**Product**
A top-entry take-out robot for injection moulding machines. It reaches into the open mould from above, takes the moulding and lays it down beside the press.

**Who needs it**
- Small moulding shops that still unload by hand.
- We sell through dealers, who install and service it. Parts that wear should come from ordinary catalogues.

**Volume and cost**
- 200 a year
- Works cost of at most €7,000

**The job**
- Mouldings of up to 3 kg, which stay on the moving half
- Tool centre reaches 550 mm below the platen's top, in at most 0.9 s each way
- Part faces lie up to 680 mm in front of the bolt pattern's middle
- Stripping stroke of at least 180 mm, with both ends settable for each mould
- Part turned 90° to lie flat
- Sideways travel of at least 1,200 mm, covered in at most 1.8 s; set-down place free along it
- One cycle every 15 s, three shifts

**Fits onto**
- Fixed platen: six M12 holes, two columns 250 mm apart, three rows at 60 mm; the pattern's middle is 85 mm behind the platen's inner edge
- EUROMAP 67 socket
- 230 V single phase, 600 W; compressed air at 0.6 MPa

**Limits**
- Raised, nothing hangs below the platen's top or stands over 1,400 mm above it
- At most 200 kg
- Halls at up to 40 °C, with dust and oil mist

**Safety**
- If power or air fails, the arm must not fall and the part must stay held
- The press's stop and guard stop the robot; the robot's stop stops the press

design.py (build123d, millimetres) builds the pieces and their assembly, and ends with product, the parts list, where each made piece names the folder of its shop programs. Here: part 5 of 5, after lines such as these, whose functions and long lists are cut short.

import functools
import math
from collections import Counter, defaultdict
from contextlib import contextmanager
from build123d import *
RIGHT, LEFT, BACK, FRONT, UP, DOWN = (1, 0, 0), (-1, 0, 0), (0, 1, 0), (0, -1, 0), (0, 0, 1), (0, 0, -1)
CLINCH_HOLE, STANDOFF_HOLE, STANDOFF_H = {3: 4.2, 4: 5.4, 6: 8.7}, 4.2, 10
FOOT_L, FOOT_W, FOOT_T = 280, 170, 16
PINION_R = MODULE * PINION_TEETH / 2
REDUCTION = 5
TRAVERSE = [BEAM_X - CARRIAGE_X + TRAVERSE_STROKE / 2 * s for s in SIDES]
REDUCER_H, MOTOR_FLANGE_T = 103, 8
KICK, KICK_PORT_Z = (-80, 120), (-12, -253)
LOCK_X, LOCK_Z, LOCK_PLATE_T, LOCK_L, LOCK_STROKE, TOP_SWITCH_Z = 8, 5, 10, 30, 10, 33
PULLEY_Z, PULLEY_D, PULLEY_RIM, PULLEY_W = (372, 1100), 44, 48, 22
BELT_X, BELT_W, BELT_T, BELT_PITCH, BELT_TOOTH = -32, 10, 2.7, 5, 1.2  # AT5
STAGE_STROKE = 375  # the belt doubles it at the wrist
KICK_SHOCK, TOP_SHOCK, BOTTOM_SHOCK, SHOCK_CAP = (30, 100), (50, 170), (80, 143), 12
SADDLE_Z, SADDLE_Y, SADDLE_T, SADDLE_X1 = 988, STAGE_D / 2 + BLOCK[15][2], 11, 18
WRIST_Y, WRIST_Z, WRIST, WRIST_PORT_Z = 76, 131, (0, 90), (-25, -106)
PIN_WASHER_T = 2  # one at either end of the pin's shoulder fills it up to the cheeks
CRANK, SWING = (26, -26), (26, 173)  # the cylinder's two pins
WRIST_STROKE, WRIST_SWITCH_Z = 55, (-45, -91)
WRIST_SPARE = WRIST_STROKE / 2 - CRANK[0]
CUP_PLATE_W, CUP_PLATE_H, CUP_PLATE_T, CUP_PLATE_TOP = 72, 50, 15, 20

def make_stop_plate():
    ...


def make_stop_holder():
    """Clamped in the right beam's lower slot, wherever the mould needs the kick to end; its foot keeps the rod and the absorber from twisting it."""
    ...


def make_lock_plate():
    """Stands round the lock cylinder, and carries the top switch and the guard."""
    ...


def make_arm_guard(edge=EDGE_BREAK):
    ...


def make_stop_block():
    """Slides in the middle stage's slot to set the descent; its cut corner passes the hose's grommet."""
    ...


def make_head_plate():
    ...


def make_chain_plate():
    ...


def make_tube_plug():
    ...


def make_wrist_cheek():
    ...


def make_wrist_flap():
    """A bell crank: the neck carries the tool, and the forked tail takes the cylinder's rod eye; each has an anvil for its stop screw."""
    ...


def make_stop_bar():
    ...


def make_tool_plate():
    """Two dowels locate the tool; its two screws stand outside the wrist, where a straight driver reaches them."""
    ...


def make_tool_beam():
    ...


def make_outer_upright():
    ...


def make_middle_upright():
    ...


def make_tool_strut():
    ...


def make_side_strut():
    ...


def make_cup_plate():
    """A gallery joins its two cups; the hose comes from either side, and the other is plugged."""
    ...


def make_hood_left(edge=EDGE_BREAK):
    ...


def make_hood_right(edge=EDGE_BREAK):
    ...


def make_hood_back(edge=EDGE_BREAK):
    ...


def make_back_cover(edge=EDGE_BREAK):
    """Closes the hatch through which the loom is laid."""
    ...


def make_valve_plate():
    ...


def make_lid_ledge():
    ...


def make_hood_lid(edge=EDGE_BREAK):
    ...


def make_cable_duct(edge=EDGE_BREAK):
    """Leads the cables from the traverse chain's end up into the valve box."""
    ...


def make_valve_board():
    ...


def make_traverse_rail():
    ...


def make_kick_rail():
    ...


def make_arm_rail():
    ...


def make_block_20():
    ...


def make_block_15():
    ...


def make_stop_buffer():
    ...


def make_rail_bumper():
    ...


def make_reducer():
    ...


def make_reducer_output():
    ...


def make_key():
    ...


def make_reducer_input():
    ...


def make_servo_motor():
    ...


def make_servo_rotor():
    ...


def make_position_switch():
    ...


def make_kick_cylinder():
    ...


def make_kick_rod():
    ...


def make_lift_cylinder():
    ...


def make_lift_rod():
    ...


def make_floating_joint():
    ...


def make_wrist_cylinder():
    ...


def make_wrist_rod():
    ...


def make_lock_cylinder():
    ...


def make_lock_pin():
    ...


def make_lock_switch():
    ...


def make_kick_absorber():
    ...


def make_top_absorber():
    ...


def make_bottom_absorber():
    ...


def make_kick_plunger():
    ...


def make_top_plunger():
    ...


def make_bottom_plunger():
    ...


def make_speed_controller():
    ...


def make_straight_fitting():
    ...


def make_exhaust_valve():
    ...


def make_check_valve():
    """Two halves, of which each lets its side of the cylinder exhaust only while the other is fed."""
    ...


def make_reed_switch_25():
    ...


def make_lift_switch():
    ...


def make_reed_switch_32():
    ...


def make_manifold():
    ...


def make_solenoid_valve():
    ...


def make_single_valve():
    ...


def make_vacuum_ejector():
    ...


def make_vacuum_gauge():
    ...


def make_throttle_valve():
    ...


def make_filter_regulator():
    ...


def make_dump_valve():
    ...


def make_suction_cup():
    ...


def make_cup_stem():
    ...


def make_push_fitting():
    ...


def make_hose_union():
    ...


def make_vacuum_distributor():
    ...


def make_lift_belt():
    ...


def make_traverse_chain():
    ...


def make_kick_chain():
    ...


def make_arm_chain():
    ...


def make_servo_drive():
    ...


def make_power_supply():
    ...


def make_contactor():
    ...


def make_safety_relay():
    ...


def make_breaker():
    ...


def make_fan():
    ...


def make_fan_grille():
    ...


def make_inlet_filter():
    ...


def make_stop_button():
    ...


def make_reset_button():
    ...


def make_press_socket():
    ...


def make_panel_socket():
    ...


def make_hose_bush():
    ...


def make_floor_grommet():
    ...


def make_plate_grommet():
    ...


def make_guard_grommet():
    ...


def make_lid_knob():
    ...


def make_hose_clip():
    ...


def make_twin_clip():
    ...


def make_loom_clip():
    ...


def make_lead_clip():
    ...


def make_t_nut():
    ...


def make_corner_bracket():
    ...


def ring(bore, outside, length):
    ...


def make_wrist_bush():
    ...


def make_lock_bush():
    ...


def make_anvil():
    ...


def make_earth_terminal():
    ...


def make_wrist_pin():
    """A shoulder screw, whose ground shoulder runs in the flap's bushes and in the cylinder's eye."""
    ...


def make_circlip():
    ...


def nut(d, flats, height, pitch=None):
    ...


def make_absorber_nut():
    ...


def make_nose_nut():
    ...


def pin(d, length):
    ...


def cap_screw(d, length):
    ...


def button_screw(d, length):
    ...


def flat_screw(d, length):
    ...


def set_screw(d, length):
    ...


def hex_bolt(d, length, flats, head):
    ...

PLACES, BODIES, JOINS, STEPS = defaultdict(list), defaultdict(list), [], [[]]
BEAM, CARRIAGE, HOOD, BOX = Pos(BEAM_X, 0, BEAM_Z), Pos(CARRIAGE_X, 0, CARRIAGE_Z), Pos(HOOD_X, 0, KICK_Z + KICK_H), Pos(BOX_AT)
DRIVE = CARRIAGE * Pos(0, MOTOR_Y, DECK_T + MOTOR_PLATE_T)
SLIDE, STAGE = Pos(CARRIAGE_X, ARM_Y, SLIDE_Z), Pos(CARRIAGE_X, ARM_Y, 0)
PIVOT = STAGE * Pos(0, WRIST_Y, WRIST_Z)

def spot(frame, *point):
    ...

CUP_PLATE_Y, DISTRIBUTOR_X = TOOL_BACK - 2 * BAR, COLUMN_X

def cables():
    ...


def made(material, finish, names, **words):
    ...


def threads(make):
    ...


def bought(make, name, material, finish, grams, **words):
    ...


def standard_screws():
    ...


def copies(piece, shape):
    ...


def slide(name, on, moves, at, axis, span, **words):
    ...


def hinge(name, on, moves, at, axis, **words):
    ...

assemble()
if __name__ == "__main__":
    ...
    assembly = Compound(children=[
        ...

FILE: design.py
        *copies("Chain plate", make_chain_plate()),  # Chain plate
        *copies("Loom clip", make_loom_clip()),  # Loom clip
        *copies("Tube plug", make_tube_plug()),  # Tube plug
        *copies("Wrist cheek", make_wrist_cheek()),  # Wrist cheek
        *copies("Wrist flap", make_wrist_flap()),  # Wrist flap
        *copies("Wrist bush", make_wrist_bush()),  # Wrist bush
        *copies("Anvil", make_anvil()),  # Anvil
        *copies("Wrist cylinder", make_wrist_cylinder()),  # Wrist cylinder
        *copies("Wrist rod", make_wrist_rod()),  # Wrist rod
        *copies("Wrist throttle", make_speed_controller()),  # Wrist throttle
        *copies("Crank pin", pin(8, 36)),  # Crank pin
        *copies("Reed switch 32", make_reed_switch_32()),  # Reed switch 32
        *copies("Wrist pin", make_wrist_pin()),  # Wrist pin
        *copies("Washer M10", ring(10.5, 20, PIN_WASHER_T)),  # Washer M10
        *copies("Nut M8", nut(8, 13, 6.8)),  # Nut M8
        *copies("Stop bar", make_stop_bar()),  # Stop bar
        *copies("Nut M6", nut(6, 10, 3.2)),  # Nut M6
        *copies("Hose union", make_hose_union()),  # Hose union
        *copies("Arm chain", make_arm_chain()),  # Arm chain
        *copies("Arm guard", make_arm_guard()),  # Arm guard
        *copies("Guard grommet", make_guard_grommet()),  # Guard grommet
        *copies("Hose clip", make_hose_clip()),  # Hose clip
        *copies("Tool plate", make_tool_plate()),  # Tool plate
        *copies("Tool beam", make_tool_beam()),  # Tool beam
        *copies("T-nut", make_t_nut()),  # T-nut
        *copies("Outer upright", make_outer_upright()),  # Outer upright
        *copies("Middle upright", make_middle_upright()),  # Middle upright
        *copies("Side strut", make_side_strut()),  # Side strut
        *copies("Tool strut", make_tool_strut()),  # Tool strut
        *copies("Corner bracket", make_corner_bracket()),  # Corner bracket
        *copies("Cup plate", make_cup_plate()),  # Cup plate
        *copies("Push fitting", make_push_fitting()),  # Push fitting
        *copies("Cup stem", make_cup_stem()),  # Cup stem
        *copies("Suction cup", make_suction_cup()),  # Suction cup
        *copies("Vacuum distributor", make_vacuum_distributor()),  # Vacuum distributor
        *copies("Hood back", make_hood_back()),  # Hood back
        *copies("Back cover", make_back_cover()),  # Back cover
        *copies("Lid ledge", make_lid_ledge()),  # Lid ledge
        *copies("Cable duct", make_cable_duct()),  # Cable duct
        *copies("Valve plate", make_valve_plate()),  # Valve plate
        *copies("Hood left", make_hood_left()),  # Hood left
        *copies("Hood right", make_hood_right()),  # Hood right
        *copies("Floor grommet", make_floor_grommet()),  # Floor grommet
        *copies("Plate grommet", make_plate_grommet()),  # Plate grommet
        *copies("Valve board", make_valve_board()),  # Valve board
        *copies("Vacuum ejector", make_vacuum_ejector()),  # Vacuum ejector
        *copies("Vacuum gauge", make_vacuum_gauge()),  # Vacuum gauge
        *copies("Throttle valve", make_throttle_valve()),  # Throttle valve
        *copies("Nut M10x1", nut(10, 16, 5, 1)),  # Nut M10x1
        *copies("Manifold", make_manifold()),  # Manifold
        *copies("Solenoid valve", make_solenoid_valve()),  # Solenoid valve
        *copies("Lift valve", make_solenoid_valve()),  # Lift valve
        *copies("Suction valve", make_solenoid_valve()),  # Suction valve
        *copies("Single valve", make_single_valve()),  # Single valve
        *copies("Traverse chain", make_traverse_chain()),  # Traverse chain
        *copies("Kick chain", make_kick_chain()),  # Kick chain
        *copies("Hood lid", make_hood_lid()),  # Hood lid
        *copies("Lid knob", make_lid_knob()),  # Lid knob
        *copies("Button screw M4x6", button_screw(4, 6)),  # Button screw M4x6
        *copies("Button screw M4x8", button_screw(4, 8)),  # Button screw M4x8
        *copies("Button screw M4x12", button_screw(4, 12)),  # Button screw M4x12
        *copies("Button screw M5x8", button_screw(5, 8)),  # Button screw M5x8
        *copies("Cap screw M3x6", cap_screw(3, 6)),  # Cap screw M3x6
        *copies("Cap screw M3x8", cap_screw(3, 8)),  # Cap screw M3x8
        *copies("Cap screw M3x16", cap_screw(3, 16)),  # Cap screw M3x16
        *copies("Cap screw M3x30", cap_screw(3, 30)),  # Cap screw M3x30
        *copies("Cap screw M4x10", cap_screw(4, 10)),  # Cap screw M4x10
        *copies("Cap screw M4x16", cap_screw(4, 16)),  # Cap screw M4x16
        *copies("Cap screw M4x20", cap_screw(4, 20)),  # Cap screw M4x20
        *copies("Cap screw M4x25", cap_screw(4, 25)),  # Cap screw M4x25
        *copies("Cap screw M4x35", cap_screw(4, 35)),  # Cap screw M4x35
        *copies("Cap screw M4x45", cap_screw(4, 45)),  # Cap screw M4x45
        *copies("Cap screw M5x12", cap_screw(5, 12)),  # Cap screw M5x12
        *copies("Cap screw M5x16", cap_screw(5, 16)),  # Cap screw M5x16
        *copies("Cap screw M5x18", cap_screw(5, 18)),  # Cap screw M5x18
        *copies("Cap screw M5x20", cap_screw(5, 20)),  # Cap screw M5x20
        *copies("Cap screw M5x25", cap_screw(5, 25)),  # Cap screw M5x25
        *copies("Cap screw M5x30", cap_screw(5, 30)),  # Cap screw M5x30
        *copies("Cap screw M5x35", cap_screw(5, 35)),  # Cap screw M5x35
        *copies("Cap screw M6x10", cap_screw(6, 10)),  # Cap screw M6x10
        *copies("Cap screw M6x16", cap_screw(6, 16)),  # Cap screw M6x16
        *copies("Cap screw M6x20", cap_screw(6, 20)),  # Cap screw M6x20
        *copies("Cap screw M6x30", cap_screw(6, 30)),  # Cap screw M6x30
        *copies("Cap screw M6x35", cap_screw(6, 35)),  # Cap screw M6x35
        *copies("Cap screw M6x40", cap_screw(6, 40)),  # Cap screw M6x40
        *copies("Cap screw M6x50", cap_screw(6, 50)),  # Cap screw M6x50
        *copies("Cap screw M6x65", cap_screw(6, 65)),  # Cap screw M6x65
        *copies("Cap screw M8x20", cap_screw(8, 20)),  # Cap screw M8x20
        *copies("Flat screw M4x16", flat_screw(4, 16)),  # Flat screw M4x16
        *copies("Set screw M5x5", set_screw(5, 5)),  # Set screw M5x5
        *copies("Set screw M6x25", set_screw(6, 25)),  # Set screw M6x25
        *copies("Stop bolt M6x60", hex_bolt(6, 60, 10, 4)),  # Stop bolt M6x60
        *copies("Dowel 4x10", pin(4, 10)),  # Dowel 4x10
        *copies("Dowel 4x24", pin(4, 24)),  # Dowel 4x24
        *copies("Dowel 6x16", pin(6, 16)),  # Dowel 6x16
    ])

    WHITE, BLACK, SILVER = "#dedbd0 paint", "#232426 paint", "anodised aluminium"
    GUIDE_20, GUIDE_15 = "linear ball guide, size 20, with wipers", "linear ball guide, size 15, with wipers"
    REDUCER, SERVO = "planetary reducer 5:1, 75 square, 30 N m", "AC servo motor 230 V 400 W 1.27 N m, with 24 V brake and encoder"
    KICK_AIR, LIFT_AIR, WRIST_AIR = "air cylinder 25 x 206, ISO 6432", "air cylinder 32 x 450, stainless barrel", "air cylinder 32 x 55, with end cushions, rear eye and rod eye"
    LOCK_AIR = "compact air cylinder 20 x 10, single-acting, spring out, with magnet and long rod"
    KICK_DAMPER, TOP_DAMPER, BOTTOM_DAMPER = (f"shock absorber M20 x 1.5, stroke {size[0]}, spring return, with its nose as a positive stop" for size in (KICK_SHOCK, TOP_SHOCK, BOTTOM_SHOCK))

    LOWERED, RAISED = ({"vertical": z, "upper pulley": math.degrees(2 * z / (PULLEY_D + BELT_T))} for z in (-STAGE_STROKE, 0))

    product = {
        "name": "Top-entry take-out robot for an injection moulding machine",
        "yearly": 200,
        "pieces": {
            **made("mild steel S235", WHITE, "Foot, Post side, Post web, Gusset, Beam seat, Traverse beam, Beam cap"),
            **made("mild steel S235", WHITE, "Stop plate", **threads(make_stop_plate)),
            **made("mild steel S235", "zinc steel", "Nut strip, Slot nut, Rod anchor, Tensioner, Tension bridge, Box panel"),
            **made("steel C45", "blackened steel", "Rack, Pinion, Lock catch, Pulley axle, Axle cap"),
            **made("steel DC01", "zinc steel", "Overrun flag, Zone flag, Outside flag, Finger guard, Chain shelf, Chain plate"),
            **made("steel DC01", BLACK, "Traverse tray, Kick tray, Hood left, Hood right, Hood back, Back cover, Hood lid, Cable duct"),
            **made("mild steel S235", BLACK, "Valve plate, Lid ledge"),
            **made("steel DC01", BLACK, "Box shell, Box floor, Box end, Gland plate, Box door, Box hanger"),
            **made("aluminium 5052-H32", "#b9bcc0 paint", "Arm guard, Belt cover, Pulley cover"),
            **made("aluminium 6063-T6", SILVER, "Kick beam, Tray beam, Middle stage, Arm tube, Tool beam, Outer upright, Middle upright, Tool strut, Side strut"),
            **made("aluminium 6063-T6", BLACK, "End bar"),
            **made("aluminium 5052-H32", BLACK, "Name plate"),
            **made("aluminium 6061-T6", SILVER, "Carriage, Motor plate, Slide left, Slide right, Slide front, Arm bracket, Lock guide, Nose bracket"),
            **made("aluminium 6061-T6", SILVER, "Cylinder foot, Stage cap, Pulley, Belt clamp, Clamp plate, Arm saddle, Rod arm"),
            **made("aluminium 6061-T6", SILVER, "Tube plug, Wrist cheek, Wrist flap, Stop bar, Tool plate, Cup plate"),
            **made("aluminium 6061-T6", SILVER, "Lock plate", **threads(make_lock_plate)),
            **made("aluminium 6061-T6", SILVER, "Stop holder", **threads(make_stop_holder)),
            **made("aluminium 6061-T6", SILVER, "Stop block", **threads(make_stop_block)),
            **made("aluminium 6061-T6", SILVER, "Head plate", **threads(make_head_plate)),
            **made("aluminium 6061-T6", "black anodised aluminium", "Striker"),
            **made("FR4", "black plastic", "Valve board, Control board"),
            "Traverse rail": bought(make_traverse_rail, GUIDE_20, "steel", "blackened steel", 4070),
            "Kick rail": bought(make_kick_rail, GUIDE_20, "steel", "blackened steel", 1940),
            "Block 20": bought(make_block_20, GUIDE_20, "steel", "steel", 300),
            "Arm rail": bought(make_arm_rail, GUIDE_15, "steel", "steel", 800),
            "Block 15": bought(make_block_15, GUIDE_15, "steel", "steel", 150),
            "Stop buffer": bought(make_stop_buffer, "urethane cap for a stop bolt, M12", "TPU", "#8a5a2b plastic", 4),
            "Rail bumper": bought(make_rail_bumper, "rubber buffer 20 x 15, M6 insert", "rubber NR", "black rubber", 10),
            "Reducer": bought(make_reducer, REDUCER, "aluminium", "#77797a paint", 1500),
            "Reducer output": bought(make_reducer_output, REDUCER, "steel", "steel", 450),
            "Reducer input": bought(make_reducer_input, REDUCER, "steel", "steel", 130),
            "Servo motor": bought(make_servo_motor, SERVO, "aluminium", "#3a3b3c paint", 1450),
            "Servo rotor": bought(make_servo_rotor, SERVO, "steel", "steel", 380),
            "Key": bought(make_key, "parallel key DIN 6885 A 5 x 5 x 25", "steel", "steel", 5),
            "Position switch": bought(make_position_switch, "inductive proximity sensor M8 x 1, 24 V, 2 mm", "stainless steel", "steel", 15),
            "Kick cylinder": bought(make_kick_cylinder, KICK_AIR, "stainless steel", "stainless steel", 330),
            "Kick rod": bought(make_kick_rod, KICK_AIR, "steel", "chrome", 190),
            "Lift cylinder": bought(make_lift_cylinder, LIFT_AIR, "stainless steel", "stainless steel", 720),
            "Lift rod": bought(make_lift_rod, LIFT_AIR, "steel", "chrome", 470),
            "Wrist cylinder": bought(make_wrist_cylinder, WRIST_AIR, "aluminium", "aluminium", 250),
            "Wrist rod": bought(make_wrist_rod, WRIST_AIR, "steel", "chrome", 130),
            "Lock cylinder": bought(make_lock_cylinder, LOCK_AIR, "aluminium", "aluminium", 70),
            "Lock pin": bought(make_lock_pin, LOCK_AIR, "steel", "chrome", 15),
            "Lock switch": bought(make_lock_switch, "reed sensor 24 V with a spring clip, for a 4 mm groove", "PA6", "grey plastic", 2),
            "Lock bush": bought(make_lock_bush, "plain bush 8 x 10 x 12", "sintered bronze", "bronze", 2),
            "Floating joint": bought(make_floating_joint, "floating joint for a piston rod, M10 x 1.25", "steel", "blackened steel", 80),
            "Kick absorber": bought(make_kick_absorber, KICK_DAMPER, "steel", "blackened steel", 180),
            "Kick plunger": bought(make_kick_plunger, KICK_DAMPER, "steel", "blackened steel", 18),
            "Top absorber": bought(make_top_absorber, TOP_DAMPER, "steel", "blackened steel", 280),
            "Top plunger": bought(make_top_plunger, TOP_DAMPER, "steel", "blackened steel", 22),
            "Bottom absorber": bought(make_bottom_absorber, BOTTOM_DAMPER, "steel", "blackened steel", 250),
            "Bottom plunger": bought(make_bottom_plunger, BOTTOM_DAMPER, "steel", "blackened steel", 28),
            "Absorber nut": bought(make_absorber_nut, "lock nut M20 x 1.5, 26 across flats", "steel", "zinc steel", 13),
            "Nose nut": bought(make_nose_nut, "lock nut M22 x 1.5, 27 across flats", "steel", "zinc steel", 12),
            "Speed controller": bought(make_speed_controller, "meter-out speed controller with residual-pressure release button, elbow, G1/8 to 6 mm tube", "brass", "nickel", 22),
            "Wrist throttle": bought(make_speed_controller, "meter-out speed controller with residual-pressure release button, elbow, G1/8 to 4 mm tube", "brass", "nickel", 20),
            "Straight fitting": bought(make_straight_fitting, "push-in fitting G1/8 to 6 mm tube", "brass", "nickel", 9),
            "Exhaust valve": bought(make_exhaust_valve, "quick exhaust valve with throttle, 4 mm tube, M5 stud", "aluminium", "aluminium", 35),
            "Check valve": bought(make_check_valve, "double pilot-operated check valve with meter-out throttles, release buttons and one elbow outlet, 6 mm tube", "aluminium", "aluminium", 80),
            "Reed switch 25": bought(make_reed_switch_25, "reed sensor 24 V on a band clip, for a 25 mm cylinder", "PA6", "grey plastic", 4, flexible=True),
            "Reed switch 32": bought(make_reed_switch_32, "reed sensor 24 V on a band clip, for a 32 mm cylinder", "PA6", "grey plastic", 4, flexible=True),
            "Lift switch": bought(make_lift_switch, "reed sensor 24 V on a band clip, for a barrel of 34", "PA6", "grey plastic", 4, flexible=True),
            "Manifold": bought(make_manifold, "valve manifold, six stations, with silencers and push-in fittings: one 8 mm, four 6 mm, five 4 mm", "aluminium", "aluminium", 380),
            "Solenoid valve": bought(make_solenoid_valve, "solenoid valve 5/3, closed centre, two coils, 18 wide, 24 V 1.5 W", "aluminium", "light grey paint", 130),
            "Lift valve": bought(make_solenoid_valve, "solenoid valve 5/3, exhaust centre, two coils, 18 wide, 24 V 1.5 W", "aluminium", "light grey paint", 130),
            "Suction valve": bought(make_solenoid_valve, "solenoid valve 3/2, two coils, 18 wide, 24 V 1.5 W", "aluminium", "light grey paint", 130),
            "Single valve": bought(make_single_valve, "solenoid valve 3/2, normally closed, 18 wide, 24 V 1.5 W", "aluminium", "light grey paint", 95),
            "Vacuum ejector": bought(make_vacuum_ejector, "vacuum ejector, nozzle 1.2, -85 kPa, with filter, check valve and 24 V sensor", "aluminium", "#46484b paint", 160),
            "Vacuum gauge": bought(make_vacuum_gauge, "vacuum gauge 45, back entry M10 x 1", "stainless steel", "stainless steel", 80),
            "Throttle valve": bought(make_throttle_valve, "panel needle valve, M10 x 1", "brass", "nickel", 35),
            "Filter regulator": bought(make_filter_regulator, "filter regulator G1/4 with gauge, automatic drain, bracket and 8 mm fittings", "aluminium", "aluminium", 420),
            "Dump valve": bought(make_dump_valve, "soft-start and dump valve 3/2 G1/4, 24 V 2.5 W, with pressure switch, bracket and 8 mm fittings", "aluminium", "aluminium", 380),
            "Suction cup": bought(make_suction_cup, "suction cup 25", "silicone", "#2f62d0 rubber", 2),
            "Cup stem": bought(make_cup_stem, "suction cup nipple M5", "brass", "nickel", 4),
            "Push fitting": bought(make_push_fitting, "push-in fitting M5 to 4 mm tube", "brass", "nickel", 4),
            "Hose union": bought(make_hose_union, "push-in reducing elbow, 6 mm to 8 mm tube, with a screw lug", "PBT-GF30", "grey plastic", 8),
            "Vacuum distributor": bought(make_vacuum_distributor, "push-in distributor, one 8 mm to five 4 mm tubes", "PBT-GF30", "black plastic", 25),
            "T-nut": bought(make_t_nut, "T-slot nut M5, slot 6", "steel", "zinc steel", 2),
            "Corner bracket": bought(make_corner_bracket, "corner bracket for 20 x 20 profile", "aluminium", "aluminium", 10),
            "Lift belt": bought(make_lift_belt, "toothed belt AT5 x 10, steel cords, open length", "TPU", "black rubber", 55),
            "Traverse chain": bought(make_traverse_chain, "cable chain with tie combs, 35 x 75", "PA6", "#2c2d30 plastic", 600, flexible=True),
            "Kick chain": bought(make_kick_chain, "cable chain with tie combs, 22 x 35", "PA6", "#2c2d30 plastic", 300, flexible=True),
            "Arm chain": bought(make_arm_chain, "cable chain with tie combs, 20 x 25", "PA6", "#2c2d30 plastic", 110, flexible=True),
            "Servo drive": bought(make_servo_drive, "servo drive 230 V 400 W, 2.8 A, 8.4 A peak, with a separate control supply, safe torque off, limit inputs and a built-in braking resistor", "PC-ABS V0", "dark grey plastic", 1100),
            "Power supply": bought(make_power_supply, "power supply 230 V to 24 V 3.2 A", "aluminium", "aluminium", 450),
            "Contactor": bought(make_contactor, "contactor 230 V 9 A, coil 24 V, with mirror contact", "PA6 V0", "light grey plastic", 330),
            "Safety relay": bought(make_safety_relay, "safety relay 24 V 2 W, two channels, monitored or automatic start, three 6 A contacts", "PA6 V0", "yellow plastic", 190),
            "Breaker": bought(make_breaker, "circuit breaker and main switch, two poles, 230 V 6 A", "PA6 V0", "white plastic", 220),
            "Earth terminal": bought(make_earth_terminal, "earth ring terminal M4 with toothed washer", "brass", "brass", 2),
            "Fan": bought(make_fan, "fan 80 x 25, 24 V 2 W", "PBT-GF30", "black plastic", 80),
            "Fan grille": bought(make_fan_grille, "finger guard 80", "PA6", "black plastic", 12),
            "Inlet filter": bought(make_inlet_filter, "filter guard 120, with mat and snap-on cover", "PA6", "black plastic", 60),
            "Stop button": bought(make_stop_button, "emergency stop button 22, four NC contacts, 24 V", "PA6", "red plastic", 50),
            "Reset button": bought(make_reset_button, "push button 22, one NO contact, 24 V", "PA6", "blue plastic", 30),
            "Press socket": bought(make_press_socket, "rectangular socket, 50 poles and earth, EUROMAP 67, in a bulkhead housing", "aluminium", "grey paint", 190),
            "Panel socket": bought(make_panel_socket, "keyed round socket, 16 poles, M22", "zinc", "nickel", 35),
            "Floor grommet": bought(make_floor_grommet, "grommet 36 for 1.5 mm sheet", "rubber EPDM", "black rubber", 2),
            "Plate grommet": bought(make_plate_grommet, "grommet 36 for 4 mm sheet", "rubber EPDM", "black rubber", 2),
            "Guard grommet": bought(make_guard_grommet, "grommet 18 for 1.5 mm sheet", "rubber EPDM", "black rubber", 2),
            "Hose bush": bought(make_hose_bush, "push-in grommet for a 10 mm hole", "rubber EPDM", "black rubber", 1),
            "Lid knob": bought(make_lid_knob, "knob 12 with M4 stud", "steel", "blackened steel", 8),
            "Hose clip": bought(make_hose_clip, "cable tie mount, M4", "aluminium", "aluminium", 3),
            "Twin clip": bought(make_twin_clip, "clamp for two 6 mm tubes, M3", "aluminium", "aluminium", 3),
            "Lead clip": bought(make_lead_clip, "P-clip for a 3 mm cable and one M3 screw", "PA6", "black plastic", 0.3),
            "Loom clip": bought(make_loom_clip, "flat cable clamp 22 x 6, for one M3 screw", "PA6", "black plastic", 1),
            "Wrist bush": bought(make_wrist_bush, "plain bush 10 x 12 x 12", "sintered bronze", "bronze", 3),
            "Wrist pin": bought(make_wrist_pin, "shoulder screw ISO 7379, 10 x 60, M8", "steel", "blackened steel", 52),
            "Anvil": bought(make_anvil, "hardened rest button, head 10 x 2, shank 5", "steel", "steel", 2),
            "Circlip": bought(make_circlip, "circlip DIN 472 26 x 1.2", "spring steel", "blackened steel", 1),
            "Bearing outer ring": {"bought": "BEARING 6000"},
            "Bearing inner ring": {"bought": "BEARING 6000"},
            "Crank pin": {"bought": "ISO2338 8x36"},
            "Washer M10": {"bought": "ISO7089 M10"},
            "Nut M8": {"bought": "ISO4032 M8"},
            "Nut M12": {"bought": "ISO4032 M12"},
            "Nut M8x1": {"bought": "ISO4035 M8x1"},
            "Nut M10x1": {"bought": "ISO4035 M10x1"},
            "Nut M10x1.25": {"bought": "ISO4035 M10x1.25"},
            "Nut M16x1.5": {"bought": "ISO4035 M16x1.5"},
            "Cable gland": {"bought": "GLAND M16"},
            **{f"Clinch nut M{d}": {"bought": f"CLINCH M{d}"} for d in CLINCH_HOLE},
            "Nut M4": {"bought": "ISO4032 M4"},
            "Nut M6": {"bought": "ISO4035 M6"},
            "Washer M6": {"bought": "ISO7089 M6"},
            "Standoff": {"bought": "STANDOFF M3x10"},
            **standard_screws(),
        },
        "bodies": BODIES,
        "joins": JOINS,
        "joints": [
            slide("traverse", "base", "carriage", spot(CARRIAGE, 0, 0, -15), RIGHT, TRAVERSE),
            slide("kick", "carriage", "slide", spot(SLIDE, 0, 0, 0), BACK, KICK),
            slide("middle stage", "slide", "stage", spot(SLIDE, -30, 0, 0), UP, (-STAGE_STROKE, 0), after={"drop lock": LOCK_STROKE}),
            slide("vertical", "stage", "arm", spot(STAGE, 0, 28, SADDLE_Z), UP, (-STAGE_STROKE, 0), after={"drop lock": LOCK_STROKE}),
            hinge("wrist", "arm", "tool", spot(PIVOT, 0, 0, 0), RIGHT, range=WRIST),
            slide("drop lock", "slide", "lock pin", spot(SLIDE, LOCK_X, -40, LOCK_Z), FRONT, (0, LOCK_STROKE)),
            hinge("pinion", "carriage", "pinion", spot(DRIVE, 0, 0, 0), UP),
            hinge("rotor", "carriage", "rotor", spot(DRIVE, 0, 0, REDUCER_H), UP),
            hinge("lower pulley", "stage", "lower pulley", spot(STAGE, BELT_X, 0, PULLEY_Z[0]), RIGHT),
            hinge("upper pulley", "stage", "upper pulley", spot(STAGE, BELT_X, 0, PULLEY_Z[1]), RIGHT),
            hinge("wrist cylinder", "arm", "wrist cylinder", spot(PIVOT, 0, *SWING), RIGHT),
            slide("wrist rod", "wrist cylinder", "wrist rod", spot(PIVOT, 0, CRANK[0], 60), UP, (-WRIST_SPARE, WRIST_STROKE - WRIST_SPARE)),
            slide("front plunger", "carriage", "front plunger", tuple(PLACES["Kick absorber"][0].position), BACK, (-KICK_SHOCK[0], 0)),
            slide("rear plunger", "carriage", "rear plunger", tuple(PLACES["Kick absorber"][1].position), FRONT, (-KICK_SHOCK[0], 0)),
            slide("bottom plunger", "stage", "bottom plunger", tuple(PLACES["Bottom absorber"][0].position), UP, (-BOTTOM_SHOCK[0], 0)),
            slide("top plunger", "stage", "top plunger", tuple(PLACES["Top absorber"][0].position), DOWN, (0, TOP_SHOCK[0])),
        ],
        "stops": [
            {"joint": "wrist", "at": WRIST[0], "between": ["Anvil-1", "Set screw M6x25-1"]},
            {"joint": "wrist", "at": WRIST[1], "between": ["Anvil-2", "Stop bolt M6x60-1"]},
            # Each absorber's steel cap lands on its body's nose while its piston is still 2 off the bottom
            {"joint": "kick", "at": KICK[0], "between": ["Slide right-1", "Kick plunger-1"]},
            {"joint": "kick", "at": KICK[1], "between": ["Slide right-1", "Kick plunger-2"]},
            {"joint": "vertical", "at": -STAGE_STROKE, "between": ["Striker-1", "Bottom plunger-1"]},
            {"joint": "vertical", "at": 0, "between": ["Striker-1", "Top plunger-1"]},
        ],
        "loops": [{"between": ["wrist rod", "tool"], "at": spot(PIVOT, 0, *CRANK), "axis": RIGHT}],
        "couples": [
            {"follows": "pinion", "drive": "traverse", "ratio": math.degrees(1 / PINION_R), "between": ["Pinion-1", "Rack-1"]},
            {"follows": "rotor", "drive": "pinion", "ratio": REDUCTION, "between": ["Reducer input-1", "Reducer output-1"], "unit": True},
            {"follows": "middle stage", "drive": "vertical", "ratio": 1, "cable": True},
            {"follows": "lower pulley", "drive": "upper pulley", "between": ["Pulley-1", "Pulley-2"], "belt": "Lift belt-1"},
        ],
        "followers": [
            {"joint": "front plunger", "between": ["Kick plunger-1", "Slide right-1"], "toward": 1},
            {"joint": "rear plunger", "between": ["Kick plunger-2", "Slide right-1"], "toward": 1},
            {"joint": "bottom plunger", "between": ["Bottom plunger-1", "Striker-1"], "toward": 1},
            {"joint": "top plunger", "between": ["Top plunger-1", "Striker-1"], "toward": 1},
        ],
        "slings": [["Traverse chain-1", "base", "carriage"], ["Kick chain-1", "carriage", "slide"], ["Kick chain-2", "carriage", "slide"], ["Arm chain-1", "slide", "arm"]],
        "drives": [
            # 1.27 N m x 5 x 0.95 on a pinion of 18 mm radius; the cylinders at 0.6 MPa, rod side and full bore, the wrist's on a lever of 26 mm
            {"joint": "traverse", "by": ["Servo motor-1", "Servo rotor-1"], "rated": 335, "peak": 1000, "speed": 1130, "brake": True},
            {"joint": "kick", "by": ["Kick rod-1", "Kick cylinder-1"], "rated": 247, "peak": 294, "speed": 400},
            {"joint": "vertical", "by": ["Lift cylinder-1", "Lift rod-1"], "rated": 414, "peak": 482, "speed": 600},
            {"joint": "wrist", "by": ["Wrist cylinder-1", "Wrist rod-1"], "rated": 10.7, "peak": 12.5, "speed": 225},
            {"joint": "drop lock", "by": ["Lock cylinder-1", "Lock pin-1"], "rated": 140, "peak": 140, "speed": 100},
        ],
        "tools": [{"on": "Tool plate-1", "at": spot(PIVOT, 0, CUP_PLATE_Y - CUP_PLATE_T - 20, 0), "payload_kg": 3}],
        "cables": cables(),
        "order": STEPS[0],
        "show": [
            {"move": {"traverse": TRAVERSE[1]}, "seconds": 0.6},
            {"move": {"drop lock": LOCK_STROKE}, "seconds": 0.1},
            {"move": LOWERED, "seconds": 0.8},
            {"move": {"kick": KICK[0]}, "seconds": 0.4},
            {"move": {"kick": KICK[1]}, "seconds": 0.6},
            {"move": RAISED, "seconds": 0.8},
            {"move": {"drop lock": 0}, "seconds": 0.1},
            {"move": {"traverse": -1060}, "seconds": 1.6},
            {"move": {"drop lock": LOCK_STROKE}, "seconds": 0.1},
            {"move": {"wrist": WRIST[1], **LOWERED}, "seconds": 0.9},
            {"move": {"wrist": WRIST[0], **RAISED}, "seconds": 0.9},
            {"move": {"traverse": 0, "kick": 0, "drop lock": 0}, "seconds": 1.3},
        ],
        "carries": [{"on": ["Tool beam-1"], "newtons": 50}],
        "stands": False,
        "mounted": ["Foot-1"],
        "edge": [0, -1, FOOT_W / 2],  # the foot stands at the platen's edge, and the arm dips past it into the mould
        "spec": {
            "grams": 180000,
            "volts": 230,
            "watts": 600,
            "flows": [{"of": "air", "bar": 0.85, "bore": 2, "in": spot(PLACES["Cup stem"][0], 0, 0, 11), "out": spot(PLACES["Push fitting"][1], 0, 0, 12)}],
        },
    }
